Our customers build robotic arc-welding cells and want one ready-made arm in each. They need a six-axis hollow-arm welding robot on a floor pedestal. The torch cable must run inside the forearm and out through the tool face, so that it does not catch on fixtures. Cells run two shifts a day in spatter and dust. The arm arrives assembled, bolts down and takes one detachable cable from a separate controller. No axis may sink when power fails. Volume is 3,000 a year.

| Need | Target or limit |
|---|---|
| Payload | 6 kg; 10 N m about roll and bend, 3 N m about twist |
| Reach, turning axis to wrist centre | 1,440 mm |
| Travel: turn, shoulder, elbow | ±150°; -80 to +140°; -75 to +135° |
| Travel: roll, bend, twist | ±135°; -120 to +80°; ±180° |
| Speed, same order | 230, 200, 230, 430, 430, 630°/s |
| Repeatability | ±0.1 mm |
| End of travel, first three axes | mechanical stop at both ends |
| Torch cable with its plug | passes at 45 mm diameter |
| Torch interface | 50 mm hole, 62 mm pilot, eight M4 on a 56 mm circle |
| Tool services at the elbow | two 6 mm air hoses, twelve 24 V signals |
| Arm's foot, to fit existing risers | four M16 on a 260 mm square; 12 mm pins at (95, -137) and (-95, 137) |
| Arm's foot above floor | 350 to 450 mm |
| Pedestal on floor | within 750 x 750 mm; site anchors are M20 |
| Mass | arm 150 kg; with pedestal 260 kg |
| Supply | 200 V three-phase, 1,500 W mean |
| Protection | wrist IP67, the rest IP54 |
| Ambient | 0 to 45 °C |

# The design

**What the seam asks of the arm**

The worst steady load is the arm held straight out. With my link estimates, the shoulder carries (6 kg x 1.45 m + wrist 3 x 1.28 + upper arm 12 x 1.07 + elbow casing 25 x 0.7 + harness 4 x 0.6 + lower arm 14 x 0.3) x 9.81 = about 485 N m. The elbow sees about 145 N m.

**Decisions**

1. **Link lengths.** The shoulder sits 155 mm ahead of the turning axis, the lower arm is 614 mm, and the forearm is 640 mm long on a 200 mm offset. Reach is 155 + 614 + √(640² + 200²) = 1,440 mm. The offset lifts the roll axis over the elbow drive, so the torch cable enters straight from behind.

2. **Wrist motors in the forearm.** Motors behind the elbow would need two driven tubes through the roll axis. The 55 mm guide tube leaves 4.5 mm a side inside the 64 mm spindle, too little for two tubes and their bearings. Instead, two 40 mm motors lie crosswise above the cable channel. A belt in each cheek drives bend and twist.

3. **Trunk through the turning axis.** An outside loop round the base's drum, of 140 mm radius, would have to pay out 2π x 140 x 340/360 = 831 mm. A hollow reducer lets the 23 mm trunk rise through a fixed 47 mm tube and simply twist.

4. **Gaiters past shoulder and elbow.** Those reducers have 32 mm bores filled by 31 mm input gears, so the harness passes outside in two closed gaiters.

5. **Drives.** Cycloidal reducers carry the first three joints on their own bearings. Bend has a strain wave unit, which fits in the fork's cheek. Ratings are the lesser of what motor and gearing give; current limits hold the peaks.

| Axis | Motor, ratio | Motor rpm at full speed | Rated / peak, N m | Steady need, N m |
|---|---|---|---|---|
| Turn | 1 kW, 130 | 4,990 | 480 / 1,200 | acceleration only |
| Shoulder | 1 kW, 141 | 4,700 | 570 / 1,500 | 485 |
| Elbow | 1 kW, 108 | 4,140 | 245 / 612 | 145 |
| Roll | 200 W, 66.7 | 4,780 | 36 / 90 | 13 |
| Bend | 100 W, 80 | 5,730 | 18 / 43 | 12 |
| Twist | 100 W, 38.5 | 4,040 | 8 / 16 | 3 |

   Every motor has a spring brake. At the shoulder it holds 12 N m x 141 = 1,690 N m.

6. **Roll and twist spur gears set by eccentric bushes.** Fixed centres would put the tolerance of the bored seats into the play. Each bush is turned until its spur pair has 0.03 mm of play (roll) or 0.02 mm (twist). That is 0.02/35.2 rad, about 2 arcmin at the flange. At 0 °C the aluminium closes the roll centres by 82.5 x 20 x 10⁻⁵ = 0.017 mm more than the steel gears shrink, which costs 0.012 mm of play.

7. **A coil for the roll harness.** Three loose turns lie round the guide tube at 39 mm mean radius. Wound up by 150°, they shrink to 39 x 1,080/1,230 = 34 mm, and the 10 mm bundle still clears the tube. One turn would shrink to 27.5 mm and bind.

8. **Castings for the links.** The moving links are A356-T6, to spare the motors. The lower arm is a box with 8 mm walls; an emergency stop is estimated to load it to about 80 MPa, still to be tested. The base stands still, so it is grey iron.

9. **Stops on the first three axes.** A soft 20 mm S355 pin under the head meets a padded lug on the base 1° past the limit. The drive's peak gives 1,200/0.154 = 7.8 kN. With a 30 mm lever the pin sees 7,800 x 30/785 = 298 MPa of its 345 MPa yield and stays elastic. A full-speed run bends it, and it is replaced. Cast lugs with rubber pads stop the shoulder and the elbow both ways. At the elbow's raised end, where the controller alone would be no mechanical stop, the pad meets a boss on the lower arm's hub. The drive's peak gives 612/0.096 = 6.4 kN, and the boss's root of 30 x 33 mm sees 6,400 x 26/5,445 = 31 MPa. The limit there is +140°: at +150° the roll motor's hood would stand only about 3° from the lower arm, while the pad can give up to 12/96 rad, or 7°.

10. **A stiff pedestal.** A 250 mm square tube with 8 mm walls tilts under 1,500 N m by 1.5 x 10⁶ x 361/(210,000 x 7.2 x 10⁷) = 3.6 x 10⁻⁵ rad, or 0.05 mm at full reach. A 150 mm tube of the same wall would give about 0.26 mm. The floor plate's bending comes on top and is still to be calculated. The 650 mm floor plate has eight 22 mm holes for the anchors.

**How the pieces are made at 3,000 a year**

- Base, turning head, lower arm, elbow casing, wrist body, head cover and cable cap: sand casting, then milling. Cores form the harness rooms; bearing and reducer seats carry at least 3 mm of stock.
- Upper arm and rear cover: gravity die casting with sand cores. Side covers: die casting, with drafted walls.
- Lower arm: both reducer seats are cut in one set-up, which keeps them parallel.
- Roll gear, roll pinion and twist gear: 42CrMo4 bought heat-treated, hobbed, nitrided, then ground in the bore or on the seats. No quench follows the hobbing, so they stay round.
- Shafts, bushes, rings and flange: turned, with the closest fits and the steel seal tracks ground.
- Plates: laser-cut. Gaskets: die-cut. Bell mouths: injection-moulded.
- Pedestal: cut, welded, then milled on its top face.
- Bought: motors, reducers, bearings, seals, belts, pulleys, glands, connectors and the bevel pair, which is cut to drawing.

**From upturned head to closed covers**

1. Fit stop pin, tube seal, centre gear and turn reducer in the upturned head; add the base and cable tube.
2. Fit the turn motor, shoulder reducer, lower arm and shoulder motor.
3. Build the roll drive into the elbow casing on the bench. Bolt the casing to the lower arm and add the elbow motor.
4. Draw in the finished arm harness, plugs first, and close the split glands and gaiters round it.
5. Build the wrist into the upper arm, set both its meshes, and add motors and belts. Bolt the arm to the roll spindle.
6. Coil the wrist harness and join its two plug pairs under the cable cap.
7. Close the covers and bolt the arm to the pedestal.

For service, slack wires let the connector plate swing out for a battery change. A 4 mm pin finds zero on the first three axes; witness marks serve the wrist.

**Verdict on each target**

The model that follows does not yet have the changes called for under IP54 and harness life, which hold up its release.

- Payload and moments: met by rated torque, on estimated link masses.
- Reach: met, 1,440 mm.
- Travel: met; ±170°, -90 to +155°, -85 to +140°, ±150°, -135 to +90°, ±210°.
- Speed: within the motors' top speed on all six axes. Under full load it is to be tested: lifting the outstretched arm at 200°/s takes 485 x 3.5 = 1,700 W from a 1 kW motor, which it can give only briefly; if its torque curve falls short at 4,700 rpm, it must be larger. Bend uses 5,730 of 6,000 rpm, a thin margin. The roll motor needs 4,780 rpm and is ordered for 6,000.
- Repeatability: to be tested, after adding up all gear and belt play at the torch tip.
- Mechanical stops: met; the first three axes have one at both ends, 1° past the limits. The elbow's lug stands on the neck's 6 mm wall, so its stress at 6.4 kN is to be worked out, then its hold at peak torque tested.
- Torch cable: met; the way is 50 mm throughout, for a 45 mm plug.
- Torch interface, arm's foot and tool services: met; 50 mm hole, 62 mm pilot, eight M4 on 56 mm; four M16 on 260 mm, 12 mm pins at (±95, ∓137); two 6 mm hoses, twelve 24 V wires.
- One cable from the controller: met; a 72-contact socket on the base takes it.
- Foot height: met, 400 mm.
- Floor space: met, 650 x 650 mm, for M20 anchors.
- Mass: met; arm about 130 kg, pedestal 103 kg (plates 66 and 15, column 21, the rest welds and bolts), together 233 kg.
- Supply: 200 V met. The 1,500 W mean is to be tested, since the motors' ratings add up to 3.4 kW.
- IP67 and IP54: IP54 is missed at the battery board; the rest is to be tested. The turning head is an open tub under its cover, so the motors, plugs and sleeved cables in it must keep dust and spatter out by themselves. Its cable tube opens to the bare battery board, which needs a cover. The wrist's near side has only a bearing's own seals; it needs a shaft seal if they fail IP67.
- Ambient: at 0 °C roll and twist keep 0.018 and 0.014 mm of play, less the gears' run-out, which is to be measured; 45 °C is to be tested.
- Brakes on all axes: fitted; holding to be tested.
- Two-shift harness life: missed. The elbow loop flexes to an estimated 24 mm radius, where 30 mm is usual. The loop must be made longer or led wider until it keeps 30 mm in every pose, and its gaiter, which will then stand out further, checked for room beside the moving arm. Its life is then to be tested.
- Two-shift life of reducers, gears and belts: not shown; it needs a sum over a welding cycle.

Two more points stay open. A full-speed run into a shoulder or elbow stop crushes its pad and calls for an inspection; nothing there yields like the turn's pin, so the castings' stress must be found, and such a piece added if it is too high. The elbow casing may keep two small shrinkage spots, so the first casting is to be X-rayed and its feeding changed until they are gone.

design.py (build123d, millimetres) builds the pieces and their assembly, and ends with product, the parts list, where each made piece names the folder of its shop programs. Its other words: bodies: what moves as one, the first standing still; joins: how the copies of a body hold; joints: a tree, each at 0 in the pose drawn; after: joints that move first; couples: gears, screws, belts and cables; cables: drawn only; order: each copy with the way it comes from, and how far; show: about six seconds of the product at work; stands: false if it is held, hung or bolted down; mounted: what a wall, door or bench holds; in_place: wound, tied or threaded where it sits; yearly: how many are made in a year; spec: the ratings, loads, sizes and flows of such a product; turn: leaves its place by turning; drives: what moves each axis; tools: tool points with their payload; unit: two parts of one bought reducer or screw; harnesses: wires and cables with their ends, holds and runs, cut to length. Part 1 of 4:

FILE: design.py
"""Six-axis hollow-arm welding robot of 1440 mm reach on its pedestal, folded for shipping.

Each link is drawn in its own frame at the zero pose: the front is -x, the large motors lie toward -y.
"""
import math
from collections import namedtuple
from functools import cache

from build123d import *


# ---- Axes
PEDESTAL_H = 400
SHOULDER_X, SHOULDER_Z = -155, 450
LOWER_LENGTH, ELBOW_OFFSET, UPPER_LENGTH, FLANGE_REACH = 614, 200, 640, 100
POSE = {"turn": -10, "shoulder": -89, "elbow": -84, "roll": 0, "bend": -42, "twist": 0}
LIMITS = {"turn": (-170, 170), "shoulder": (-90, 155), "elbow": (-85, 140), "roll": (-150, 150), "bend": (-135, 90), "twist": (-210, 210)}
OVERRUN = 1  # degrees from the controller's limit to a stop's pad

# ---- Shop practice
STOCK, DIE_DRAFT = 3, 2  # on machined faces of castings; degrees
LEAD_IN = 0.5
EDGE_BREAK = 0.3  # x 45 degrees on cut edges that a hand meets; they are drawn sharp
PLAY = 0.04  # comes off spigots and shafts
TIGHT = 0.08  # goes on to the ground seat of a pressed gear
SHAFT_GRIP, BEARING_GRIP = 0.009, 0.02  # goes on to the k5 shafts, and comes off the N7 seats, of pressed bearing rings
PIN_OVER, PIN_GRIP = 0.01, 0.02  # m6 dowel pins, and what comes off the holes that they are pressed into
SMALL_GRIP, SMALL_PLAY = 0.004, 0.012  # the 8 mm bearings are pressed on one ring and slide on the other
RING_PLAY = 0.01  # goes on to the H6 seat of an outer ring that stands still under its load, and slides in
NIP = 0.15  # a clamped bearing ring stands so far proud of its seat
LIP_GRIP, SEAL_GRIP = 0.8, 0.2  # a shaft seal's lip is smaller than its shaft, and its rim larger than its seat
PITCH = {3: 0.5, 4: 0.7, 5: 0.8, 6: 1, 8: 1.25, 10: 1.5, 12: 1.75, 16: 2}
CLEARANCE = {3: 3.4, 4: 4.5, 5: 5.5, 6: 6.6, 8: 9, 10: 11, 16: 18}
CAP_HEAD = {3: (5.5, 2.5), 4: (7, 3), 5: (8.5, 4), 6: (10, 5), 8: (13, 6), 10: (16, 8), 16: (24, 14)}  # ISO 4762: head, key
UP, DOWN, NEAR, FAR, FRONT, REAR = (Vector(v) for v in ((0, 0, 1), (0, 0, -1), (0, -1, 0), (0, 1, 0), (-1, 0, 0), (1, 0, 0)))

# ---- Pedestal
FLOOR_SIZE, PLATE_T, ANCHOR_PITCH, ANCHOR_D, ANCHOR_CUT_D = 650, 20, 285, 22, 20
COLUMN_SIZE, COLUMN_WALL, COLUMN_R = 250, 8, 20
TOP_SIZE, TOP_T, TOP_CORNER, VENT_D = 320, 19, 14, 80
EARTH_AT = (-238, 153, PLATE_T)

# ---- Base: four 18 mm holes on a 260 mm square for M16 bolts
FOOT_SIZE, FOOT_T, BOLT_FACE, BOLT_SQUARE = 300, 16, 14, 260
BASE_PINS, BASE_PIN_D, JACK_SPOTS = [(95, -137), (-95, 137)], 12, [(-108, -139), (108, 139)]
DRUM_TOP, DECK_UNDER, CARRIER_Z = 167, 68, 85
PANEL_X, PANEL_Z, PANEL_W, PANEL_H, PANEL_T = 250, 63, 262, 116, 5
WINDOW_W, WINDOW_H = 220, 84
FOAM_T, FOAM_GAP = 1.5, 1  # free and fitted; washers in its holes keep the gap
# A steel pin under the head's front meets a padded lug on the connector box. It bears the drive's peak torque elastically;
# a run at full speed bends it, at about 26 kN, so that it takes up 420 J and spares the castings. Pin and pad are then changed
STOP_PIN_AT, STOP_PIN_D, STOP_PIN_OUT, STOP_PIN_SEAT = Vector(-154, 0, 170), 20, 40, 50
TURN_LUG_TOP, TURN_PAD, PIN_LANE = 148, (16, 22, 3), 14
SOCKET_Y, SOCKET_HOLES, SOCKET_CUT = -78, (32, 103), (36, 82)  # heavy-duty bulkhead housing, size 16B
BOARD_Y, BOARD_W, BOARD_H, BOARD_T, BOARD_HOLES, STANDOFF_H = 50, 104, 72, 1.6, (94, 62), 12
BOARD_HOLE, CELLS, PANEL_EARTH = 3.2, [(-24, -18), (-24, 2)], (-16, -32)

# ---- Two-stage cycloidal reducers; z runs from the seat of the case's flange to the output
Cycloid = namedtuple("Cycloid", "body flange circle bolt bolts back front face carrier bore posts post screw group")
TURN_RV = Cycloid(182, 222, 204, 10, 8, 18, 42, 50, 150, 66, 54, 36, 8, 12)
SHOULDER_RV = Cycloid(154, 183, 171, 8, 16, 22, 32, 40, 134, 32, 44, 38, 8, 13.5)
ELBOW_RV = Cycloid(113, 133, 123, 5, 16, 22, 32, 40, 94, 32, 31.5, 28, 6, 10)
RV_FLANGE_T, RV_SEAT_Y, RV_PIN_D, DRAIN_Y = 20, 38, 8, 62
RV_PIN_SEAT, RV_PIN_HEAD, RV_PIN_LAND, RV_PIN_WAIST, RV_PIN_UNDER = 12, 8, 1.6, 5.6, 0.01  # a diamond pin: m6 shank, g6 head
HUB_WASHERS = {8: (16, 8.4, 1.6), 6: (12, 6.4, 1.6)}  # ISO 7089, 300 HV
TURN_SEAT_Z, CENTRE_BEARING = CARRIER_Z + TURN_RV.face, (60, 78, 10)
TURN_RATIO, SHOULDER_RATIO, ELBOW_RATIO, ROLL_RATIO, BEND_RATIO = 32.54, 141, 108, 25, 80

# ---- Servo motors; the shaft points to +z from the flange's face
Servo = namedtuple("Servo", "flange corner flange_t pilot pilot_h circle bolt body stator brake encoder rotor shaft")
LARGE = Servo(130, 20, 12, 110, 4, 145, 8, 114, 92, 30, 18, 58, 24)
MEDIUM = Servo(60, 7, 6, 50, 3, 70, 5, 60, 56, 28, 20, 28, 12)
SMALL = Servo(40, 4, 5, 30, 2.5, 46, 4, 40, 48, 23, 17, 17, 8)
TURN_MOTOR_Z, SHOULDER_MOTOR_Y, ELBOW_MOTOR_Y = 202, -20, -48
KEYED_D, KEYED_FROM, KEYED_TO, KEY_W, KEY_OUT = 19, 14, 36, 6, 2.8  # DIN 6885 key, 6 x 6
POWER_SOCKET, ENCODER_SOCKET = (70, 18, -30), (42, 24, -131)

# ---- Gears and belts
Mesh = namedtuple("Mesh", "module pinion wheel")
TURN_MESH, ROLL_MESH, TWIST_MESH, BEVEL_MESH = Mesh(1.5, 24, 96), Mesh(1.5, 30, 80), Mesh(0.8, 18, 88), Mesh(1, 16, 28)
TURN_CENTRES, ROLL_CENTRES, TWIST_CENTRES = (m.module * (m.pinion + m.wheel) / 2 for m in (TURN_MESH, ROLL_MESH, TWIST_MESH))
BACKLASH = 0.06  # off each tooth of the turn axis' first stage, ahead of its reducer
ROLL_BACKLASH, TWIST_BACKLASH = 0.015, 0.01  # off each tooth, as set at 20 C; a pair's play covers its run-out and the housing's shrinkage down to 0 C
NITRIDE_DEPTH, NITRIDE_HRC = 0.15, 55  # the hard skin of roll gear, roll pinion and twist gear
ECCENTRIC, ECCENTRIC_STOCK = 0.1, 0.2  # the bushes that set these meshes, drawn at mid-travel; stock a side for grinding their bores
TURN_MOTOR_ANGLE = 72
Belt = namedtuple("Belt", "teeth driven driver")
BEND_BELT, TWIST_BELT, BELT_PITCH, BELT_W = Belt(204, 24, 24), Belt(196, 72, 16), 3, 9  # HTD 3M
PULLEY_Y, PULLEY_W, PULLEY_SEAT, PULLEY_BORE, PULLEY_FLAT = 68.5, 12, 7, 6, 2.5
END_WASHER_D, END_WASHER_T, SUNK_HEAD_D, PULLEY_SCREW_L = 9.5, 2.5, 6.72, 8  # hardened, countersunk for ISO 10642 M3
PULLEY_DISH = 3.5  # the twist pulley reaches back over its outer bearing

# ---- Turning head
TUB_UNDER, TUB_FLOOR, TUB_TOP, TUB_HALF, TUB_WALL = 170, 180, 262, 164, 7
DRUM_R, DRUM_NEAR, DRUM_FAR = 100, -18, 58
LID_T, HOOD_H = 6, 38
LID_SCREW_Z, LID_SEAT_D = 4.5, 10  # spot faces under the cover's screws
BRACKET_BOLTS = [(42, -152), (170, 148)]
BRACKET_T, BRACKET_BEND, BRACKET_OFFSET, BRACKET_TOE, BRACKET_HOLE, SPACER_H = 6, 8, 28, 16, 12, 18
OUTLET_AT, OUTLET_WAY = Vector(-85, 118, 252), Vector(-0.35, 0.3, 0.89).normalized()
BUSH_HOLE, BUSH_WALL, GLAND_WALL = 38, 6, 12
SLEEVE_D, GAITER_D = 18, 38  # the 19 mm bundle as its glands squeeze it, and the gaiter round it
GLAND_D, GLAND_H, GLAND_T, GLAND_GRIP, GLAND_SPAN, GLAND_SLANT = 48, 24, 6, 12, 60, 35

# ---- Lower arm
HUB_NEAR, HUB_FAR, HUB_SCREW_Y, ELBOW_R = 60, 108, 98, 73
ARM_NEAR, ARM_WALL, SCOOP_Y, SCOOP_FILLET, SLEEVE_Y = 76, 8, 118, 8, 152
MOUTH_X, MOUTH_LOW, MOUTH_HIGH = 48, 255, 490
WINDOWS, WINDOW_D = [(44, 253), (49, 435)], 56
STOP_Y, STOP_FLANK = 60, 14
SHOULDER_STOP, ELBOW_STOP = (STOP_FLANK, 50, 70, 152), (19, 60, 490, 570)  # cast bosses: x and z from and to
HEEL_STOP, STOP_PAD, STOP_REACH, LUG_Y = (70, 150, STOP_FLANK, 58), (36, 15, 12), 122, 73
ELBOW_HEEL = -120  # degrees round the elbow's hub from its first stop boss to its second

# ---- Zero marks: at zero a 4 mm pin goes through a hole in one link into a plate on the other
MARK_T, MARK_W, MARK_HOLES, MARK_REACH, MARK_PIN_D = 3, 11, 15, 20, 4
TURN_MARK, SHOULDER_MARK, ELBOW_MARK = Vector(176, -105, 160), Vector(38, STOP_Y, 134), Vector(40, STOP_Y, 507)

# ---- Elbow casing and roll drive
BARREL_R, BARREL_FRONT, BARREL_REAR, CASING_WALL, NECK_HALF = 80, -246, -96, 6, 56
ROLL_BEARING, ROLL_BEARING_X = (90, 130, 16), -234
PARTITION_X, GEARHEAD_X, GEARHEAD_L, GEARHEAD_HOLES = -197, -185, 50, (30, 76)
HATCH_AT, HATCH_D, HATCH_T, HATCH_CIRCLE, HATCH_HOLE = Vector(-113, -58, 40), 64, 2, 53, 41
GROMMET_AT, GROMMET_HOLE = Vector(-90, -NECK_HALF, -3), 25
CAP_AT, CAP_R, CAP_H, CAP_TAIL, CAP_WAY = Vector(-163, 122, 197), 62, 60, 72, Vector(0.6, 0, -0.8)
HOLLOW_D, GUIDE_D, GUIDE_L, GUIDE_SEAT, DOME_H = 50, 55, 219, 18, 66
GUIDE_GRIP, GUIDE_SEAL_D, GUIDE_SEAL_W, GUIDE_SEAL_Z, COVER_PIN_D = 0.05, 63, 5, 38, 4
GUIDE_GROUND = GUIDE_D - 2 * PLAY
GUIDE_BOSS_Z = 28  # the seal's boss reaches forward and keeps the coiled harness off the lip
SPINDLE_BORE, SPINDLE_CIRCLE, SPINDLE_PILOT, RETAINER_D, RETAINER_CIRCLE = 64, 76, 90, 150, 140
ROLL_BUSH_D, ROLL_OUTPUT_D, ROLL_OUTPUT_CIRCLE, ROLL_PILOT_D = 55, 32, 23, 10

# ---- Upper arm and wrist; the frame lies at the wrist's centre
ROOT_X, ROOT_WALL_X, ROOT_R, FORK_HALF, FORK_END, CHEEK_BOSS_Y = 392, 368, 78, 63, 125, 55
CHEEK_BOSS_D, CHEEK_BEVEL, BEND_FACE_Y = 90, 3, 61.5
RIM_Y, RIM_SLANT, RIM_W, CHEEK_WALL, COVER_WALL = 77, 3, 5, 5, 2.5
GASKET_T, GASKET_GAP = 1.5, 1.2  # free, and with the cover screws at 1.8 N m
WRIST_MOTOR_Y, WRIST_MOTOR_Z, MOTOR_PLATE_T, PLATE_SLOTS, PLATE_DROP = 55, 52.5, 4, (30, 44), 8
LEAD_SLOT_R, LEAD_SLOT_W, LEAD_SLOT_ANGLE = 35.5, 12, 16  # one straight slot through gear, spindle and arm passes the wrist harness' plugs
RING_R, RING_BACK, RING_FACE, RING_CIRCLE, EAR_R, EAR_Y = 60, 49, 88, 113, 36, 54
BEND_CIRCLE, BEND_OUTPUT_CIRCLE, BEND_OUTPUT_Y, HUB_CIRCLE = 72, 24, 35, 42
BEVEL_POCKET, POCKET_PLUG, BEVEL_FACE, BEVEL_BACK, SHIM_T = 35, 34, 5, 16, 0.2
BEVEL_GRIP = 0.02  # the bevel wheel's press fit carries 10 N m, three times its peak torque; the flat backs it up
PINION_BEARING, CROSS_BEARING, FLANGE_BEARING = (8, 19, 6), (8, 22, 11), (80, 96, 8)  # 698, 30/8-2RS and RA8008
CROSS_BEARING_Y, FLANGE_BEARING_Z, TWIST_BUSH_D, CLAMP_CIRCLE = PULLEY_Y + PULLEY_DISH - CROSS_BEARING[2], 78, 106, 71
TOOL_PILOT, TOOL_CIRCLE = 62, 56  # tool face: 50 bore, 62 pilot, eight M4 on a 56 circle

# ---- Harness fittings
TRUNK_D, BRANCH_D, NECK_LEAD_D, TWIST_LEAD_D, CLIP_LEG, SOCKET_DEPTH = 23, 10, 10, 7, 1.6, 16
TUBE_CLAMP_EYE, TUBE_CLAMP_WAY = REAR * ((GUIDE_D + BRANCH_D) / 2 + 2.5), UP.rotate(Axis.X, 72)
ENTRY_W, ENTRY_H = 42, 50  # the slot in the cable cap that takes its gland
ENTRY_LEAN, CUFF = (17, 12), GLAND_H / 2  # that gland's socket, in degrees outward and down; from a gland's clamp to the middle of its socket
ENTRY_CUFF = Pos(0, 0, 8) * Rot(-ENTRY_LEAN[0], ENTRY_LEAN[1], 0) * Pos(0, 0, CUFF)
PORT_D, PORT_HOLE, PORT_L, PORT_AF, PORT_NUT = 14, 14.3, 15, 17, 4  # M14 x 1 bulkhead fittings for the tool's air and signals

# ---- The links' frames
BASE = Pos(0, 0, PEDESTAL_H)
HEAD = BASE * Rot(0, 0, POSE["turn"])
LOWER = HEAD * Pos(SHOULDER_X, 0, SHOULDER_Z) * Rot(0, -POSE["shoulder"], 0)
CASING = LOWER * Pos(0, 0, LOWER_LENGTH) * Rot(0, POSE["elbow"], 0)
UPPER = CASING * Pos(-UPPER_LENGTH, 0, ELBOW_OFFSET)
WRIST = UPPER * Rot(0, POSE["bend"], 0)


# ======== Drawing aids

def facing(at, way, x=None):
    """The plane at a point that looks along way."""
    way = Vector(way)
    x = Vector(x) if x is not None else FAR if abs(way.X) > 0.9 else REAR
    return Plane(at, x_dir=x - way * x.dot(way), z_dir=way)


def put(at, way, x=None):
    return Location(facing(at, way, x))


def level(z):
    return Plane.XY.offset(z)


def side(y):
    return Plane.XZ.offset(-y)


def cross(x):
    return Plane.YZ.offset(x)


def ring_of(at, way, circle, count, start=0.0):
    plane = facing(at, way)
    return [plane.from_local_coords(Vector(circle / 2, 0).rotate(Axis.Z, start + 360 * k / count)) for k in range(count)]


def grid_of(at, way, w, h):
    return [facing(at, way).from_local_coords((i * w / 2, j * h / 2)) for i, j in ((-1, -1), (1, -1), (1, 1), (-1, 1))]


def shifted(spots, by):
    return [Vector(p) + by for p in spots]


def oblong(u0, u1, v0, v1, r=0):
    return [(u0, v0, r), (u1, v0, r), (u1, v1, r), (u0, v1, r)]


def outline(plane, corners, inset=0.0):
    """A face from corners (u, v, radius) that run anticlockwise, drawn in by inset."""
    points, runs = [Vector(c[0], c[1]) for c in corners], []
    for k, corner in enumerate(corners):
        come, go = (points[k] - points[k - 1]).normalized(), (points[(k + 1) % len(points)] - points[k]).normalized()
        turn = math.atan2(come.cross(go).Z, come.dot(go))
        inward = UP.cross(come + go).normalized()
        tip = points[k] + inward * (inset / math.cos(turn / 2))
        r = max(corner[2] - math.copysign(1, turn) * inset, 0.5) if len(corner) > 2 and corner[2] else 0
        leg = r * abs(math.tan(turn / 2))
        runs.append((tip - come * leg, tip + inward * math.copysign(r / math.cos(turn / 2) - r, turn), tip + go * leg))
    edges = []
    for k, (start, middle, end) in enumerate(runs):
        if (start - runs[k - 1][2]).length > 1e-6:
            edges.append(Edge.make_line(runs[k - 1][2], start))
        if (end - start).length > 1e-6:
            edges.append(Edge.make_three_point_arc(start, middle, end))
    return plane * Face(Wire(edges))


def disc(at, way, d):
    return Face(Wire.make_circle(d / 2, facing(at, way)))


def discs(spots, way, d):
    return [disc(p, way, d) for p in spots]


def panel(at, way, w, h, r=0):
    return outline(facing(at, way), oblong(-w / 2, w / 2, -h / 2, h / 2, r))


def spin(at, way, corners, mode=Mode.ADD):
    """Revolves corners (radius, height, fillet) about the line through at."""
    plane = facing(at, way)
    revolve(outline(Plane(at, plane.x_dir, -plane.y_dir), corners), Axis(at, way), mode=mode)


def eased(rows, count):
    """Rows at even steps of their first number, on curves through the given rows that never overshoot."""
    rates = [[(v - u) / (b[0] - a[0]) for u, v in zip(a, b)] for a, b in zip(rows, rows[1:])]
    slopes = [rates[0], *([2 * p * q / (p + q) if p * q > 0 else 0 for p, q in zip(a, b)] for a, b in zip(rates, rates[1:])), rates[-1]]
    out = []
    for i in range(count):
        s = rows[0][0] + (rows[-1][0] - rows[0][0]) * i / (count - 1)
        k = max(j for j in range(len(rows) - 1) if rows[j][0] <= s)
        h = rows[k + 1][0] - rows[k][0]
        t = (s - rows[k][0]) / h
        out.append([(1 + 2 * t) * (1 - t) ** 2 * a + t * (1 - t) ** 2 * h * p + t * t * (3 - 2 * t) * b + t * t * (t - 1) * h * q
                    for a, b, p, q in zip(rows[k], rows[k + 1], slopes[k], slopes[k + 1])])
    return out


def lying_in(edges, plane):
    return [e for e in edges if all(abs(plane.to_local_coords(e @ t).Z) < 1e-3 for t in (0, 0.4, 1))]


# ======== Machined features: way points out of the metal, spots lie on the finished face

Cut = namedtuple("Cut", "kind note way spots d depth cored point", defaults=(0, 0, 140))


def faced(note, way, spots, d, cored=0, stock=STOCK):
    return Cut("face", note, way, spots, d, stock, cored)


def skimmed(note, way, path, cutter, stock=STOCK):
    return Cut("skim", note, way, path, cutter, stock)


def slotted(note, way, arc, width, depth):
    """A curved slot through three points."""
    return Cut("slot", note, way, arc, width, depth)


def bored(note, way, spots, d, depth, cored=0):
    return Cut("bore", note, way, spots, d, depth, cored)


def seat(note, way, spots, d, depth, cored=0):
    """A fitting bore with a lead-in."""
    return Cut("seat", note, way, spots, d, depth, cored)


def drilled(note, way, spots, d, depth):
    return Cut("drill", note, way, spots, d, depth)


def reamed(note, way, spots, d, depth):
    return Cut("ream", note, way, spots, d, depth)


def tapped(note, way, spots, d, depth):
    return Cut("tap", note, way, spots, d, depth)


def back_faced(note, way, spots, d, stock):
    """A face that looks away from the spindle, reached through its own bore."""
    return Cut("back", note, way, spots, d, stock)


def dimpled(way, spot):
    """One of two witness marks that stand side by side when a wrist axis is at zero."""
    return drilled("zero mark", way, [spot], 2, 1)


def in_jig(*cuts):
    """A jig's twist drills have a sharper point than the mill's carbide ones."""
    return [cut._replace(point=118) for cut in cuts]


def pilot_drill(cut):
    """Size and depth of the hole ahead of a reamer or tap."""
    if cut.kind == "ream":
        return round(cut.d) - 0.2, cut.depth + 1
    return round(cut.d - PITCH[cut.d] + 0.01, 1), cut.depth + 2.5 * PITCH[cut.d]


def hole_profile(cut):
    r, h = cut.d / 2, cut.depth
    if cut.kind == "face":
        return [(0, 0), (r, 0), (r, h + 1), (0, h + 1)]
    if cut.kind == "back":
        return [(0, -h - 1), (r, -h - 1), (r, 0), (0, 0)]
    if cut.kind == "bore":
        return [(0, -h), (r, -h), (r, 0.5), (0, 0.5)]
    if cut.kind == "seat":
        return [(0, -h), (r, -h), (r, -LEAD_IN), (r + LEAD_IN, 0), (0, 0)]
    point = math.tan(math.radians(90 - cut.point / 2))
    if cut.kind == "drill":
        return [(0, -h - r * point), (r, -h), (r, 0.5), (0, 0.5)]
    core, deep = pilot_drill(cut)
    return [(0, -deep - core / 2 * point), (core / 2, -deep), (core / 2, -h), (r, -h), (r, 0.5), (0, 0.5)]


def machine(cuts):
    """Takes the features out of the part that is being built."""
    for cut in cuts:
        if cut.kind == "skim":
            plane = facing(cut.spots[0], cut.way)
            path = [plane.to_local_coords(Vector(p)) for p in cut.spots]
            with BuildSketch(plane) as swept:
                for a, b in zip(path, path[1:]):
                    with Locations(((a.X + b.X) / 2, (a.Y + b.Y) / 2)):
                        SlotCenterToCenter((b - a).length, cut.d, rotation=math.degrees(math.atan2(b.Y - a.Y, b.X - a.X)))
            extrude(swept.sketch, cut.depth + 1, dir=cut.way, mode=Mode.SUBTRACT)
        elif cut.kind == "slot":
            plane = facing(cut.spots[0], cut.way)
            with BuildSketch(plane) as slot:
                SlotArc(Edge.make_three_point_arc(*map(plane.to_local_coords, cut.spots)), cut.d)
            extrude(slot.sketch, cut.depth, dir=-cut.way, mode=Mode.SUBTRACT)
        else:
            hole = Solid.revolve(outline(Plane.XZ, hole_profile(cut)), 360, Axis.Z)
            add([put(p, cut.way) * hole for p in cut.spots], mode=Mode.SUBTRACT)


def machined(blank, cuts):
    with BuildPart() as piece:
        add(blank)
        machine(cuts)
    return piece.part


# ======== Turned pieces: steps of (diameter, length) from z = 0 upward
# A third number is the radial height of a 30 degree lead-in for a seal's lip, at the step's top or, if negative, at its foot.

Turned = namedtuple("Turned", "outside inside", defaults=([],))


def stepped(steps, sign):
    """Corners (radius, z) of an outside (sign 1) or a bore (-1), each free edge chamfered."""
    corners, z = [], 0
    for k, (d, length, *ramp) in enumerate(steps):
        drops = [sign * (d - steps[j][0]) / 2 if 0 <= j < len(steps) else 1 for j in (k - 1, k + 1)]
        edges = [(0.3 if drop > 0.8 else max(drop, 0),) * 2 for drop in drops]
        for rise in ramp:
            edges[rise > 0] = abs(rise), abs(rise) / math.tan(math.radians(30))
        (low, up), (high, down) = edges
        corners += [(d / 2 - sign * low, z), (d / 2, z + up), (d / 2, z + length - down), (d / 2 - sign * high, z + length)]
        z += length
    return [p for p, before in zip(corners, [(0, -1), *corners]) if math.dist(p, before) > 1e-6]


def turn(shape):
    outside = stepped(shape.outside, 1)
    inside = stepped(shape.inside, -1) if shape.inside else [(0, 0), (0, outside[-1][1])]
    spin((0, 0, 0), UP, outside + inside[::-1])


def turned(shape):
    with BuildPart() as blank:
        turn(shape)
    return blank.part


def eccentric_bore(d, z0, z1):
    extrude(disc((ECCENTRIC, 0, z0), UP, d), z1 - z0, mode=Mode.SUBTRACT)


def tooth_gaps(module, teeth, z, backlash):
    """What the hob takes from a blank: 20 degree involute, one tooth on +x."""
    pitch, pressure = module * teeth / 2, math.radians(20)
    base, root, tip = pitch * math.cos(pressure), pitch - 1.25 * module, pitch + 1.1 * module
    foot = max(base, root)

    def flank(k, r, hand):
        roll = math.acos(base / max(r, base))
        half = (math.pi * module / 2 - backlash) / (2 * pitch) + math.tan(pressure) - pressure - math.tan(roll) + roll
        angle = 2 * math.pi * k / teeth + hand * half
        return Vector(r * math.cos(angle), r * math.sin(angle), z)

    edges = []
    for k in range(teeth):
        for hand in (-1, 1):
            edges += [Edge.make_three_point_arc(*(flank(k, r, hand) for r in (end, (end + pitch) / 2, pitch))) for end in (foot, tip)]
            if foot > root:
                edges.append(Edge.make_line(flank(k, root, hand), flank(k, foot, hand)))
        edges += [Edge.make_line(flank(k, tip, -1), flank(k, tip, 1)), Edge.make_line(flank(k, root, 1), flank(k + 1, root, -1))]
    return Face(Wire.make_circle(tip + 1, level(z)), Wire.combine(edges, 1e-5))


def hob(module, teeth, span, backlash):
    extrude(tooth_gaps(module, teeth, span[0], backlash), span[1] - span[0], dir=UP, mode=Mode.SUBTRACT)


def keyway(width, reach, length):
    extrude(outline(level(0), oblong(0, reach, -width / 2, width / 2)), length, mode=Mode.SUBTRACT)


def carrier_spots(rv, at, way):
    """Three groups of four screws, one in each post of a reducer's carrier."""
    return [p for k, post in enumerate(ring_of(at, way, 2 * rv.posts, 3)) for p in ring_of(post, way, 2 * rv.group, 4, 45 + 120 * k)]


def carrier_pin(rv, at, way):
    return ring_of(at, way, rv.carrier - 2 * RV_PIN_D, 1, 180)[0]


def gland_spots(place):
    return [(place * Pos(k * GLAND_SPAN / 2, 0, 0)).position for k in (-1, 1)]


def gland_threads(*places):
    return in_jig(*(tapped("gland threads", Plane(place).z_dir, gland_spots(place), 5, GLAND_WALL + 2) for place in places))


def motor_seat(name, at, way):
    """A large motor's face, pilot and threads."""
    path = grid_of(at, way, 88, 88)
    return [skimmed(f"{name} motor face", way, path + path[:1], 50),
            seat(f"{name} motor pilot", way, [at], LARGE.pilot, 7, LARGE.pilot - 2 * STOCK),
            tapped(f"{name} motor threads", way, ring_of(at, way, LARGE.circle, 4, 45), LARGE.bolt, 15)]


def reducer_seat(rv, x, z):
    """The drum's face, with the seat and threads for a reducer's case."""
    rim, floor = Vector(x, DRUM_FAR, z), Vector(x, RV_SEAT_Y, z)
    return [faced("drum face", FAR, [rim], rv.flange + 20, rv.flange - 6),
            bored("flange recess", FAR, [rim], rv.flange + 2, DRUM_FAR - RV_SEAT_Y, rv.body - 2 * STOCK),
            seat("reducer seat", FAR, [floor], rv.body, rv.back + 2, rv.body - 2 * STOCK),
            tapped("reducer threads", FAR, ring_of(floor, FAR, rv.circle, rv.bolts), rv.bolt, 2 * rv.bolt + 2)]


# ======== Pedestal

ANCHORS = [(i * ANCHOR_PITCH, j * ANCHOR_PITCH) for i in (-1, 0, 1) for j in (-1, 0, 1) if i or j]
FLOOR_CUTS = [tapped("earth thread", UP, [EARTH_AT], 10, PLATE_T + 3), drilled("anchor holes", UP, [(*p, PLATE_T) for p in ANCHORS], ANCHOR_D, PLATE_T + 1)]
TOP_PATH = grid_of((0, 0, TOP_T), UP, TOP_SIZE - 66, TOP_SIZE - 66)
TOP_CUTS = [skimmed("robot face", UP, TOP_PATH + TOP_PATH[:1], 80, PLATE_T - TOP_T),
            seat("pin seats", UP, [(*p, TOP_T) for p in BASE_PINS], BASE_PIN_D - PIN_GRIP, 15)]
TOP_JIG_CUTS = [tapped("robot threads", UP, grid_of((0, 0, TOP_T), UP, BOLT_SQUARE, BOLT_SQUARE), 16, TOP_T + 4)]


def floor_blank():
    with BuildPart() as plate:
        with BuildSketch():
            RectangleRounded(FLOOR_SIZE, FLOOR_SIZE, 10)
            with Locations(ANCHORS):
                Circle(ANCHOR_CUT_D / 2, mode=Mode.SUBTRACT)
        extrude(amount=PLATE_T)
    return plate.part


def make_floor_plate():
    return machined(floor_blank(), FLOOR_CUTS)


def make_column():
    with BuildPart() as column:
        with BuildSketch():
            RectangleRounded(COLUMN_SIZE, COLUMN_SIZE, COLUMN_R)
            RectangleRounded(COLUMN_SIZE - 2 * COLUMN_WALL, COLUMN_SIZE - 2 * COLUMN_WALL, COLUMN_R - COLUMN_WALL, mode=Mode.SUBTRACT)
        extrude(amount=PEDESTAL_H - PLATE_T - TOP_T)
    return column.part


def top_blank():
    with BuildPart() as plate:
        with BuildSketch() as plan:
            Rectangle(TOP_SIZE, TOP_SIZE)
            chamfer(plan.vertices(), TOP_CORNER)
            Circle(VENT_D / 2, mode=Mode.SUBTRACT)  # vents the column for welding
        extrude(amount=PLATE_T)
    return plate.part


def make_top_plate():
    return machined(top_blank(), TOP_CUTS + TOP_JIG_CUTS)


# ======== Base

BASE_DRUM = [(0, 8), (148, 8), (148, FOOT_T + 1), (141, FOOT_T + 4, 8), (140, 137, 3), (137, 141, 3), (136, DRUM_TOP, 3), (0, DRUM_TOP)]
BASE_BOX = [(60, -100), (150, -104, 12), (178, -140, 10), (PANEL_X + STOCK, -140), (PANEL_X + STOCK, 140), (178, 140, 10), (150, 104, 12), (60, 100)]
BASE_WELL = [(0, CARRIER_Z + STOCK), (84, CARRIER_Z + STOCK), (90, 84, 5), (129, 84, 8), (129, DRUM_TOP), (0, DRUM_TOP)]
BASE_CELLAR = [(0, -STOCK), (128, -STOCK), (131, DECK_UNDER + 2, 10), (86, DECK_UNDER + 2, 5), (80, DECK_UNDER - STOCK), (0, DECK_UNDER - STOCK)]
BOX_TOP, BOX_WALL, BASE_CLIP_AT = 126, 8, Vector(104, 21, 38)
TURN_LUG_HALF = -STOP_PIN_AT.X * math.sin(math.radians(LIMITS["turn"][1] + OVERRUN)) - STOP_PIN_D / 2 - TURN_PAD[2]
TUBE_D, TUBE_BORE, TUBE_L, TUBE_CIRCLE, TUBE_FLANGE_T = 52, 47, 123, 70, 7
BELL_SEAT, BELL_DEPTH, BELL_D, BELL_H = 54, 4, 59, 5
DRAIN_AT, BASE_EARTH = Vector(0, 143, 77), Vector(98, -44, BASE_CLIP_AT.Z)
PANEL_SPOTS = [(y, z) for y in (-121, 0, 121) for z in (-50, 50)]
BASE_CUTS = [
    skimmed("standing face", DOWN, [(-130, -124, 0), (230, -124, 0), (230, 124, 0), (-130, 124, 0), (-130, -124, 0), (-110, -62, 0), (165, -62, 0),
                                    (165, 62, 0), (-110, 62, 0), (120, 0, 0)], 80),
    faced("screw face", DOWN, [(0, 0, DECK_UNDER)], 176, TUBE_D - 2 * STOCK),
    faced("clip and earth bosses", DOWN, [BASE_CLIP_AT, BASE_EARTH], 24),
    seat("cable tube seat", DOWN, [(0, 0, DECK_UNDER)], TUBE_D, 21, TUBE_D - 2 * STOCK),
    drilled("carrier screw holes", DOWN, carrier_spots(TURN_RV, (0, 0, DECK_UNDER), DOWN), CLEARANCE[TURN_RV.screw], 21),
    tapped("cable tube threads", DOWN, ring_of((0, 0, DECK_UNDER), DOWN, TUBE_CIRCLE, 4, 45), 4, 10.5),
    seat("pin holes", DOWN, [(*p, 0) for p in BASE_PINS], BASE_PIN_D + PLAY, FOOT_T + 1),
    tapped("jacking threads", DOWN, [(*p, 0) for p in JACK_SPOTS], 8, FOOT_T + 3),
    tapped("clip and earth threads", DOWN, [BASE_CLIP_AT, BASE_EARTH], 5, 11),
    seat("carrier seat", UP, [(0, 0, CARRIER_Z + STOCK)], TURN_RV.carrier, STOCK, TUBE_D),
    faced("bolt faces", UP, grid_of((0, 0, BOLT_FACE), UP, BOLT_SQUARE, BOLT_SQUARE), 32, stock=FOOT_T - BOLT_FACE),
    bored("bolt holes", UP, grid_of((0, 0, BOLT_FACE), UP, BOLT_SQUARE, BOLT_SQUARE), CLEARANCE[16], BOLT_FACE + 0.5),
    drilled("grease drain", UP, [(0, DRAIN_Y, CARRIER_Z)], 6, CARRIER_Z - DRAIN_AT.Z),
    skimmed("zero-mark post", UP, [TURN_MARK + REAR * x for x in (-14, 14)], 40),
    tapped("zero-mark threads", UP, [TURN_MARK + REAR * k * MARK_HOLES / 2 for k in (-1, 1)], 4, 9),
    skimmed("panel face", REAR, [(PANEL_X, y, z) for y, z in ((-140, 28), (140, 28), (140, 98), (-140, 98))], 80),
    tapped("panel threads", REAR, [(PANEL_X, y, PANEL_Z + z) for y, z in PANEL_SPOTS], 5, 11.5),
    faced("drain boss", FAR, [DRAIN_AT], 24),
    drilled("grease drain", FAR, [DRAIN_AT], 6.8, DRAIN_AT.Y - DRAIN_Y - 1),
    tapped("drain port", FAR, [DRAIN_AT], 8, 14),
]


def turn_lug():
    """A web across the stop pin's lane, between the drum and a buttress."""
    lane = PIN_LANE - STOP_PIN_AT.X
    half = [(132, TURN_LUG_HALF), (lane, TURN_LUG_HALF, 2.5), (lane, 26, 4), (lane + 16, 26, 6)]
    with BuildPart() as lug:
        extrude(outline(level(BOX_TOP - 1), [(x, -y, *r) for x, y, *r in half] + half[::-1]), TURN_LUG_TOP - BOX_TOP + 1)
    return lug.part


def box_room():
    with BuildPart() as room:
        extrude(outline(level(10), BASE_BOX, BOX_WALL), BOX_TOP - 10 - BOX_WALL)
        split(bisect_by=cross(PANEL_X - 16), keep=Keep.BOTTOM)
        extrude(disc((0, 0, DECK_UNDER - 6), UP, 274), 70, mode=Mode.SUBTRACT)
        extrude(panel((165, 0, BOX_TOP - BOX_WALL), DOWN, 100, 130, 24), 8, taper=55, mode=Mode.SUBTRACT)  # the roof is thicker under the stop's lug
        extrude(panel((PANEL_X + STOCK, 0, PANEL_Z), FRONT, WINDOW_W, WINDOW_H, 8), 24)
    return room.part


@cache
def base_casting():
    with BuildPart() as base:
        extrude(outline(level(-STOCK), BASE_BOX), BOX_TOP + STOCK)  # connector box
        fillet([e for e in lying_in(base.edges(), level(BOX_TOP)) if abs(e.center().Y) > 50], 8)
        extrude(panel((0, 0, -STOCK), UP, FOOT_SIZE, FOOT_SIZE, 14), FOOT_T + STOCK)
        spin((0, 0, 0), UP, BASE_DRUM)
        extrude(panel((TURN_MARK.X, TURN_MARK.Y + 2, BOX_TOP - 10), UP, 40, 24, 6), TURN_MARK.Z + STOCK - BOX_TOP + 10, taper=3)  # zero-mark post
        extrude(disc(DRAIN_AT + FAR * STOCK, NEAR, 20), 12)
        add(turn_lug())
        spin((0, 0, 0), UP, BASE_WELL, Mode.SUBTRACT)
        spin((0, 0, 0), UP, BASE_CELLAR, Mode.SUBTRACT)
        add(box_room(), mode=Mode.SUBTRACT)
        extrude(discs(ring_of((0, 0, DECK_UNDER - 8), UP, 214, 3, 60), UP, 22), 24, mode=Mode.SUBTRACT)  # drains
        extrude(discs(shifted([BASE_CLIP_AT, BASE_EARTH], DOWN * STOCK), UP, 18), 40)
        extrude(disc((0, 0, 0), UP, TUBE_D - 2 * STOCK), 100, mode=Mode.SUBTRACT)
    return base.part


def make_base():
    return machined(base_casting(), BASE_CUTS)


PANEL_PORTS = [(-40, y) for y in (-24, 0, 24)]
PANEL_CUTS = [tapped("socket threads", UP, grid_of((SOCKET_Y, 0, PANEL_T), UP, *SOCKET_HOLES), 4, PANEL_T + 2),
              tapped("earth thread", UP, [(*PANEL_EARTH, PANEL_T)], 5, PANEL_T + 2),
              drilled("standoff holes", UP, grid_of((BOARD_Y, 0, PANEL_T), UP, *BOARD_HOLES), 4.2, PANEL_T + 1)]


def panel_blank():
    with BuildPart() as plate:
        with BuildSketch():
            RectangleRounded(PANEL_W, PANEL_H, 5)
            with Locations(PANEL_SPOTS):
                Circle(CLEARANCE[5] / 2, mode=Mode.SUBTRACT)
            with Locations(PANEL_PORTS):
                Circle(PORT_HOLE / 2, mode=Mode.SUBTRACT)
            with Locations((SOCKET_Y, 0)):
                RectangleRounded(*SOCKET_CUT, 2, mode=Mode.SUBTRACT)
        extrude(amount=PANEL_T)
    return plate.part


def make_connector_plate():
    return machined(panel_blank(), PANEL_CUTS)


def make_connector_gasket():
    with BuildPart() as gasket:
        with BuildSketch():
            RectangleRounded(PANEL_W, PANEL_H, 5)
            RectangleRounded(WINDOW_W, WINDOW_H, 8, mode=Mode.SUBTRACT)
            with Locations(PANEL_SPOTS):
                Circle(5, mode=Mode.SUBTRACT)  # holds an M5 washer
        extrude(amount=FOAM_T)
    return gasket.part


def make_battery_board():  # keeps the encoders' turn counts while the power is off
    with BuildPart() as board:
        with BuildSketch():
            Rectangle(BOARD_W, BOARD_H)
            with GridLocations(*BOARD_HOLES, 2, 2):
                Circle(BOARD_HOLE / 2, mode=Mode.SUBTRACT)
            with Locations(CELLS), Locations((2.75, 6), (49.25, -6)):  # the cell holders' pegs
                Circle(1.3, mode=Mode.SUBTRACT)
        extrude(amount=BOARD_T)
    return board.part


CABLE_TUBE = Turned([(78, TUBE_FLANGE_T), (TUBE_D - PLAY, TUBE_L, 1.75)], [(BELL_SEAT, BELL_DEPTH), (TUBE_BORE, TUBE_L + TUBE_FLANGE_T - BELL_DEPTH)])
CABLE_TUBE_CUTS = [drilled("screw holes", DOWN, ring_of((0, 0, 0), DOWN, TUBE_CIRCLE, 4, 45), CLEARANCE[4], TUBE_FLANGE_T + 1)]


def make_cable_tube():  # keeps the harness off the turn axis' gears
    with BuildPart() as tube:
        turn(CABLE_TUBE)
        machine(CABLE_TUBE_CUTS)
    return tube.part


def make_bell_mouth():  # at both ends of the cable tube, so that the harness touches no metal edge
    bore, spigot, foot = TUBE_BORE / 2 - 0.5, BELL_SEAT / 2 - 0.1, 0.5 - BELL_DEPTH
    with BuildPart() as bell:
        spin((0, 0, 0), UP, [(bore + 0.3, foot), (spigot - 0.05, foot), (spigot, 0), (BELL_D / 2, 0), (BELL_D / 2 - 0.05, BELL_H, 1.5), (bore + 0.1, BELL_H, 4.5), (bore, 0)])
    return bell.part


def make_turn_pad():  # deadens a touch at teaching speed
    with BuildPart() as pad:
        extrude(panel((0, 0, 0), UP, *TURN_PAD[:2], 1), TURN_PAD[2])
    return pad.part


def make_mark_plate():  # set on its screws when the robot is calibrated
    with BuildPart() as plate:
        with BuildSketch():
            add(outline(Plane.XY, oblong(-(MARK_HOLES + MARK_W) / 2, MARK_REACH + MARK_W / 2, -MARK_W / 2, MARK_W / 2, 2)))
            with GridLocations(MARK_HOLES, 0, 2, 1):
                Circle(CLEARANCE[4] / 2, mode=Mode.SUBTRACT)
            with Locations((MARK_REACH, 0)):
                Circle(MARK_PIN_D / 2, mode=Mode.SUBTRACT)
        extrude(amount=MARK_T)
    return plate.part


# ======== Turning head

TURN_MOTOR_AT = Vector(TURN_CENTRES, 0, TURN_MOTOR_Z).rotate(Axis.Z, TURN_MOTOR_ANGLE)
SHOULDER_MOTOR_AT = Vector(SHOULDER_X, SHOULDER_MOTOR_Y, SHOULDER_Z)
OUTLET = put(OUTLET_AT, OUTLET_WAY) * Rot(0, 0, GLAND_SLANT)
HEAD_JIG_CUTS = gland_threads(OUTLET)
TURN_CASE_SPOTS = ring_of((0, 0, TURN_SEAT_Z), DOWN, TURN_RV.circle, TURN_RV.bolts)
COLUMN_ROWS = [(TUB_UNDER + 3, -155, -74), (290, -188, -74), (370, -217, -64), (440, -248, -60)]  # z, front, rear
COLUMN_FOOT = [(TUB_FLOOR - 1, 20), (185, 11.5), (194, 6), (208, 2.5), (236, -1.5)]  # z, and how far the foot flares there
PINION_ROOM_R, PINION_ROOM_H, PINION_WALL, PIN_BOSS_R = 23, 49, 8, 25
TUB_SWEEP = [(-26, 245, 30), (20, 245, 4), (22, TUB_TOP + STOCK), (300, TUB_TOP + STOCK), (300, 450), (-260, 450), (-260, 386), (-168, 357, 110)]
HEAD_CHAMBER = [(0, 120), (88, 120), (88, 154), (78, 158, 3), (78, 173, 3), (48, 173), (46, 169), (24, 169), (24, 210), (0, 210)]
SHOULDER_CHAMBER = [(0, -30), (52, -30), (52, -8), (60, -6, 3), (60, 6, 3), (74, 6, 4), (74, RV_SEAT_Y + STOCK), (89.5, RV_SEAT_Y + STOCK), (89.5, 70), (0, 70)]
TURN_BEARING_Z, BELL_Z, HEAD_CLIP_SPOTS = 172, 196, [Vector(-72, -70, 188)]
LID = [(88, -98, 3), (71, -98, 6), (71, -162, 6), (168, -162, 8), (181, -124, 20), (234, -60, 110), (234, 70, 150), (208, 128, 8), (150, 128, 14), (150, 162, 4), (88, 162, 3)]
LID_SPOTS = [(79, -106), (79, -153), (150, -153), (209, -74), (224, 25), (203, 114), (104, 153)]
FORK_PADS = [(x, -TUB_HALF - 4, z) for x in (-50, 42) for z in (187, 237)]  # for lifting tackle
TURN_GREASE = [Vector(-20, -58, 188), Vector(52, -34, 188)]
SHOULDER_GREASE = SHOULDER_MOTOR_AT + UP * 78
DRUM_HOLES = [ring_of((SHOULDER_X, DRUM_NEAR, SHOULDER_Z), NEAR, 168, 1, angle)[0] for angle in (57, 72, 122)]  # for cable ties
LIFT_EYE, LIFT_T, LIFT_TOP = Vector(-102, 12, 564), 15, 578  # takes a 3/8 inch shackle
LIFT_SPOTS = [Vector(LIFT_EYE.X + x, LIFT_EYE.Y + LIFT_T / 2, LIFT_TOP) for x in (-18, 18)]
SHOULDER_SEATS = [Pos(SHOULDER_X, 0, SHOULDER_Z) * Rot(0, hand * OVERRUN - end + boss, 0) * Pos(hand * (STOP_PAD[2] - STOP_FLANK), 0, STOP_REACH)
                  for end, hand, boss in zip(LIMITS["shoulder"], (1, -1), (90, 0))]  # of the pads that meet the lower arm's heel and its stop boss
HEAD_CUTS = [
    faced("reducer face", DOWN, [(0, 0, TURN_SEAT_Z)], 244, 170),
    seat("reducer seat", DOWN, [(0, 0, TURN_SEAT_Z)], TURN_RV.body, TURN_RV.back + 1, TURN_RV.body - 2 * STOCK),
    faced("bearing boss", DOWN, [(0, 0, TURN_BEARING_Z)], 100, 48),
    seat("centre gear bearing seat", DOWN, [(0, 0, TURN_BEARING_Z)], CENTRE_BEARING[1] + RING_PLAY, CENTRE_BEARING[2], 48),
    bored("inner ring relief", DOWN, [(0, 0, TURN_BEARING_Z + 10)], 72, 1, 48),
    seat("tube seal seat", DOWN, [(0, 0, TURN_BEARING_Z + 11)], 68, 8, 48),
    tapped("reducer threads", DOWN, TURN_CASE_SPOTS, TURN_RV.bolt, 23),
    seat("stop pin seat", DOWN, [STOP_PIN_AT], STOP_PIN_D, STOP_PIN_SEAT),
    drilled("zero pin hole", DOWN, [(TURN_MARK.X - MARK_REACH, TURN_MARK.Y, TUB_UNDER)], MARK_PIN_D, 11),
    skimmed("cover face", UP, [(x, y, TUB_TOP) for x, y in ((30, -152), (162, -152), (224, -55), (224, 70), (182, 150), (30, 155))], 50),
    *motor_seat("turn", TURN_MOTOR_AT, UP),
    skimmed("cover ledge", UP, [(*p, TUB_TOP) for p in LID_SPOTS[1::-1]], 50),
    faced("bell mouth face", UP, [(0, 0, BELL_Z)], BELL_D + 2, 48, TURN_MOTOR_Z + STOCK - BELL_Z),
    bored("bell mouth seat", UP, [(0, 0, BELL_Z)], BELL_SEAT, 6, 48),
    faced("grease and clip bosses", UP, TURN_GREASE + HEAD_CLIP_SPOTS, 24),
    tapped("cover threads", UP, [(x, y, TUB_TOP) for x, y in LID_SPOTS], 5, 13),
    tapped("clip threads", UP, HEAD_CLIP_SPOTS, 5, 11),
    tapped("grease ports", UP, TURN_GREASE, 6, 18),
    tapped("bracket threads", UP, [(x, y, TUB_TOP) for x, y in BRACKET_BOLTS], 10, 20),
    tapped("lug threads", UP, LIFT_SPOTS, 4, 7.5),
    *motor_seat("shoulder", SHOULDER_MOTOR_AT, NEAR),
    faced("grease boss", NEAR, [SHOULDER_GREASE], 24),
    drilled("grease way", NEAR, [SHOULDER_GREASE], 5, 30),
    tapped("grease port", NEAR, [SHOULDER_GREASE], 6, 12),
    tapped("tackle threads", NEAR, FORK_PADS, 10, 15),
    tapped("tie threads", NEAR, DRUM_HOLES, 4, 8),
    drilled("lifting eye", NEAR, [LIFT_EYE], 13, LIFT_T + 1),
    drilled("zero pin hole", NEAR, [(SHOULDER_X + SHOULDER_MARK.X, LIFT_EYE.Y, SHOULDER_Z + SHOULDER_MARK.Z - MARK_REACH)], MARK_PIN_D, LIFT_T + 1),
    *reducer_seat(SHOULDER_RV, SHOULDER_X, SHOULDER_Z),
]


def tub_plan(z):
    """The tub flares to the front and to the rear as it rises."""
    rise = (z - TUB_UNDER) / (TUB_TOP - TUB_UNDER)
    front, corner, rear = -150 - 25 * rise, 148 + 22 * rise, 202 + 34 * rise
    return [(front, -TUB_HALF, 75), (corner, -TUB_HALF, 10), (corner + 12, -125, 20), (rear, -60, 110), (rear, 70, 150), (rear - 42, TUB_HALF, 16), (front, TUB_HALF, 75)]


def tub(inset, under):
    with BuildPart() as body:
        loft([outline(level(z), tub_plan(z), inset) for z in (under, 400)], ruled=True)
    return body.part


def head_column(inset):
    with BuildPart() as body:
        loft([outline(level(z + 2 * inset), oblong(x0, x1, DRUM_NEAR + 2, DRUM_FAR - 2, 18), inset) for z, x0, x1 in eased(COLUMN_ROWS, 8)])
        if inset:
            fillet(lying_in(body.edges(), level(COLUMN_ROWS[0][0] + 2 * inset)), 6)
            extrude(disc((SHOULDER_X, DRUM_NEAR, SHOULDER_Z), FAR, 2 * DRUM_R), DRUM_FAR - DRUM_NEAR, mode=Mode.SUBTRACT)
            extrude(disc((-126, 0, 262), NEAR, 44), 30)  # core window
    return body.part


def column_foot():
    """The column flares into the floor and on to the reducer's ring."""
    with BuildPart() as foot:
        loft([outline(level(z), oblong(-200, COLUMN_ROWS[0][2], DRUM_NEAR + 2, DRUM_FAR - 2, 18), -flare) for z, flare in COLUMN_FOOT])
        add(tub(TUB_WALL / 2, TUB_UNDER), mode=Mode.INTERSECT)
    return foot.part

def outlet_deck():
    """The sloping roof through which the harness leaves the head."""
    roof = facing(OUTLET_AT, OUTLET_WAY)
    with BuildPart() as deck:
        add(tub(1, 215))
        extrude(outline(level(215), oblong(-230, -48, 40, 180)), 100, mode=Mode.INTERSECT)
        split(bisect_by=roof, keep=Keep.BOTTOM)
        add(tub(TUB_WALL - 1, 205).split(roof.offset(-BUSH_WALL), Keep.BOTTOM), mode=Mode.SUBTRACT)
        extrude(discs(gland_spots(OUTLET), -OUTLET_WAY, 14), GLAND_WALL)
        extrude(disc(OUTLET_AT, OUTLET_WAY, BUSH_HOLE), 10, both=True, mode=Mode.SUBTRACT)
    return deck.part


@cache
def head_casting():
    shoulder = Vector(SHOULDER_X, 0, SHOULDER_Z)
    with BuildPart() as head:
        add(tub(0, TUB_UNDER))
        add(tub(TUB_WALL, TUB_FLOOR), mode=Mode.SUBTRACT)
        extrude(outline(side(-200), TUB_SWEEP), 400, dir=FAR, mode=Mode.SUBTRACT)
        extrude(outline(facing(OUTLET_AT - OUTLET_WAY * 2, OUTLET_WAY), oblong(-140, 30, -80, 70)), 160, mode=Mode.SUBTRACT)
        extrude(outline(level(300), oblong(-260, -100, DRUM_FAR - 12, 180)), 100, mode=Mode.SUBTRACT)  # room for the arm's swing
        extrude(outline(level(TUB_SWEEP[0][1] + 6), oblong(-70, 0, 140, 180)), 100, mode=Mode.SUBTRACT)
        add(outlet_deck())
        add(head_column(0))
        add(column_foot())
        spin(shoulder, FAR, [(0, DRUM_NEAR), (DRUM_R - 6, DRUM_NEAR, 7), (DRUM_R - 4, 26, 6), (DRUM_R, 32, 4), (DRUM_R, DRUM_FAR + STOCK), (0, DRUM_FAR + STOCK)])
        extrude(panel(SHOULDER_MOTOR_AT + NEAR * STOCK, FAR, LARGE.flange, LARGE.flange, 22), 8)
        extrude(disc(SHOULDER_GREASE + NEAR * STOCK, FAR, 18), 8)
        extrude(outline(side(LIFT_EYE.Y), [(-127, 520), (-76, 490), (-77, LIFT_TOP, 3), (-127, LIFT_TOP, 3)]), LIFT_T, dir=FAR)  # lifting lug
        for x in {p[0] for p in FORK_PADS}:
            extrude(panel((x, -TUB_HALF - 4, 212), FAR, 28, 78, 13), 10)
        loft([outline(level(z), [(-134, y, 5), (-94, y, 5), (-76, -158), (-138, -128)]) for z, y in ((198, -168), (214, -168), (232, -159))], ruled=True)  # dog for a range limiter, which this robot is not fitted with
        spin((0, 0, 0), UP, [(0, TURN_SEAT_Z - STOCK), (115, TURN_SEAT_Z - STOCK), (116, TUB_UNDER - 2, 9), (126, TUB_UNDER + 1), (116, TUB_FLOOR + 2, 2),
                             (48, TUB_FLOOR + 2, 4), (45, BELL_Z + 2, 4), (0, BELL_Z + 2)])
        extrude(panel(TURN_MOTOR_AT + UP * STOCK, DOWN, LARGE.flange, LARGE.flange, 22), 28)
        spin(TURN_MOTOR_AT, DOWN, [(0, 24), (PINION_ROOM_R + PINION_WALL, 24), (PINION_ROOM_R + PINION_WALL, PINION_ROOM_H + PINION_WALL, 8), (0, PINION_ROOM_H + PINION_WALL)])
        extrude(discs(shifted(TURN_GREASE + HEAD_CLIP_SPOTS, UP * STOCK), DOWN, 18), 14)
        with BuildPart():  # screw bosses inside the wall
            for (x, y), r in [*((p, 8) for p in LID_SPOTS[2:]), *((p, 13) for p in BRACKET_BOLTS)]:
                spin((x, y, TUB_TOP + STOCK), DOWN, [(0, 0), (r, 0), (r, 3 * r, r - 1), (0, 3 * r)])
            x, y = LID_SPOTS[0]
            extrude(outline(level(TUB_TOP + STOCK), oblong(x - 7, x + 7, -TUB_HALF - 7, y + 7, 6)), 21, dir=DOWN)
            add(tub(1, TUB_UNDER), mode=Mode.INTERSECT)
        add(head_column(TUB_WALL), mode=Mode.SUBTRACT)
        spin(STOP_PIN_AT, UP, [(0, 0), (PIN_BOSS_R, 0, 3), (PIN_BOSS_R - 7, STOP_PIN_SEAT + 9, 10), (0, STOP_PIN_SEAT + 9)])
        with BuildPart():  # one solid lug on the column stops the shoulder both ways
            corners = [(SHOULDER_SEATS[k] * Pos(0, 0, z)).position for k, z in ((0, 21), (0, -30), (1, -30), (1, 21))]
            extrude(outline(side(LUG_Y), [(p.X, p.Z, 2) for p in corners]), 45, dir=NEAR)
            extrude(disc(shoulder + FAR * (DRUM_FAR - 1), FAR, 2 * DRUM_R + 6), 20, mode=Mode.SUBTRACT)
        spin((0, 0, 0), UP, HEAD_CHAMBER, Mode.SUBTRACT)
        spin(TURN_MOTOR_AT, DOWN, [(0, -STOCK), (52, -STOCK), (52, 4), (42, 5), (40, 16, 4), (PINION_ROOM_R, 16), (PINION_ROOM_R, PINION_ROOM_H), (0, PINION_ROOM_H)],
             Mode.SUBTRACT)
        spin(shoulder, FAR, SHOULDER_CHAMBER, Mode.SUBTRACT)
        extrude(panel((SHOULDER_X, 4, SHOULDER_GREASE.Z - 6), FAR, 14, 22, 5), 8, mode=Mode.SUBTRACT)  # leads the grease in
    return head.part


def make_turning_head():
    return machined(head_casting(), HEAD_CUTS + HEAD_JIG_CUTS)


LID_CUTS = [skimmed("joint face", DOWN, [(x, y, 0) for x, y in ((100, -150), (100, 150), (170, 150), (170, -150), (215, -90), (215, 120))], 80, 1.5),
            drilled("screw holes", DOWN, [(x, y, 0) for x, y in LID_SPOTS], CLEARANCE[5], LID_T + 1),
            faced("screw faces", UP, [(x, y, LID_SCREW_Z) for x, y in LID_SPOTS], LID_SEAT_D, stock=LID_T - LID_SCREW_Z)]
HOOD = [(89, -10), (137, -10), (135, 24, 8), (123, HOOD_H, 8), (97, HOOD_H, 6), (90, 28, 6)]
RATING_PAD = oblong(142, 166, -116, -32, 2)  # takes the rating plate


@cache
def lid_casting():
    with BuildPart() as lid:
        extrude(outline(side(-156), HOOD), 176, dir=FAR)  # hood over the harness' arch
        fillet([e for y in (-156, 20) for e in lying_in(lid.edges(), side(y)) if e.center().Z > 0], 4)
        extrude(outline(level(-1.5), LID), LID_T + 1.5)
        extrude(outline(level(LID_T), RATING_PAD), 1)
        split(bisect_by=level(-1.5))
        extrude(outline(side(-151), HOOD, 5), 166, dir=FAR, mode=Mode.SUBTRACT)
        extrude(outline(cross(80), oblong(-140, 6, -20, 27, 8)), 20, mode=Mode.SUBTRACT)  # the hood is open to the front
    return lid.part


def make_head_cover():
    return machined(lid_casting(), LID_CUTS)


BRACKET_SPAN = math.dist(*BRACKET_BOLTS)
BRACKET_FEET, BRACKET_TOE_R = [(-16, 58), (305, 380)], 4
BRACKET_HEEL = BRACKET_BEND + BRACKET_T
BRACKET_WEB = [(-16, BRACKET_HEEL), (58, BRACKET_HEEL), (66, 74, 6), (160, 76, 6), (174, 28, 6), (305, 24, 4), (305, BRACKET_HEEL), (380, BRACKET_HEEL), (380, 44, 5),
               (228, 58, 12), (203, 144, 6), (-40, 140, 6), (-40, 58, 5), (-16, 52, 4)]
BRACKET_EYE, BRACKET_EYE_D = (-16, 118), 22


def make_shipping_bracket():
    toe, inner = -BRACKET_TOE, BRACKET_OFFSET
    section = [(toe, 0), (inner + BRACKET_T, 0, BRACKET_HEEL), (inner + BRACKET_T, BRACKET_HEEL), (inner, BRACKET_HEEL), (inner, BRACKET_T, BRACKET_BEND), (toe, BRACKET_T)]
    with BuildPart() as bracket:
        extrude(outline(side(inner), BRACKET_WEB), BRACKET_T, dir=FAR)
        for start, end in BRACKET_FEET:
            extrude(outline(cross(start), section), end - start, dir=REAR)
        fillet(bracket.edges().filter_by(Axis.Z).group_by(Axis.Y)[0], BRACKET_TOE_R)
        extrude(disc((BRACKET_EYE[0], inner, BRACKET_EYE[1]), FAR, BRACKET_EYE_D), BRACKET_T, mode=Mode.SUBTRACT)
        extrude(discs([(0, 0, 0), (BRACKET_SPAN, 0, 0)], UP, BRACKET_HOLE), BRACKET_T, mode=Mode.SUBTRACT)
    return bracket.part


STOP_PIN = Turned([(STOP_PIN_D + PLAY, STOP_PIN_OUT + STOP_PIN_SEAT, 0.8)])


def make_stop_pin():  # soft, so that it bends and does not snap
    with BuildPart() as pin:
        turn(STOP_PIN)
    return pin.part


BRACKET_SPACER = Turned([(25, SPACER_H)], [(CLEARANCE[10], SPACER_H)])


def make_bracket_spacer():
    with BuildPart() as spacer:
        turn(BRACKET_SPACER)
    return spacer.part


TURN_PINION = Turned([(31, 16), (TURN_MESH.module * (TURN_MESH.pinion + 2), 16)], [(KEYED_D, 22.5), (23, 9.5)])
TURN_PINION_TEETH = (16, 32)


def make_turn_pinion():
    with BuildPart() as pinion:
        turn(TURN_PINION)
        hob(TURN_MESH.module, TURN_MESH.pinion, TURN_PINION_TEETH, BACKLASH)
        keyway(KEY_W, KEYED_D / 2 + KEY_OUT, TURN_PINION_TEETH[1])
    return pinion.part


# ======== Lower arm

LOWER_ROWS = [(20, -92, 92, 104), (82, -77, 94, 116), (124, -51, 95, 134), (169, -29, 98, 156), (213, -17, 100, 174), (272, -12, 101, 184), (370, -11, 101, 184),
              (420, -13, 100, 184), (480, -20, 96, 183), (520, -32, 88, 158), (560, -50, 76, 122), (602, -66, 68, 104)]  # z, front, rear, outer face
FLANK_LEAN = 0.15
# A scoop: its mouth, the way it opens, the length of the gusset on its rear flank, and the lean that makes the gaiter bow away from the hub
SCOOP_X, SCOOPS = (6, 90), [(MOUTH_LOW, -1, 95, 0), (MOUTH_HIGH, 1, 0, 25)]
FITTING_HOLES = [(10, 217), (6, 277), (19, 288), (19, 310), (6, 324), (73, 286), (73, 309), (73, 328), (85, 274), (85, 319)]
HUBS = [(SHOULDER_RV, 0, DRUM_R), (ELBOW_RV, LOWER_LENGTH, ELBOW_R)]
HUB_FLOOR = RV_SEAT_Y + SHOULDER_RV.face
MARK_SPOTS = [mark + UP * k * MARK_HOLES / 2 for mark in (SHOULDER_MARK, ELBOW_MARK) for k in (-1, 1)]
STOP_HOLES = [(22, 142), (27, 499), (53, 506)]  # for range limiters
MOUTHS = [put((MOUTH_X, SLEEVE_Y, z), (UP * way).rotate(Axis.X, -way * lean)) * Rot(0, 0, way * GLAND_SLANT) for z, way, _, lean in SCOOPS]
LOWER_JIG_CUTS = gland_threads(*MOUTHS)
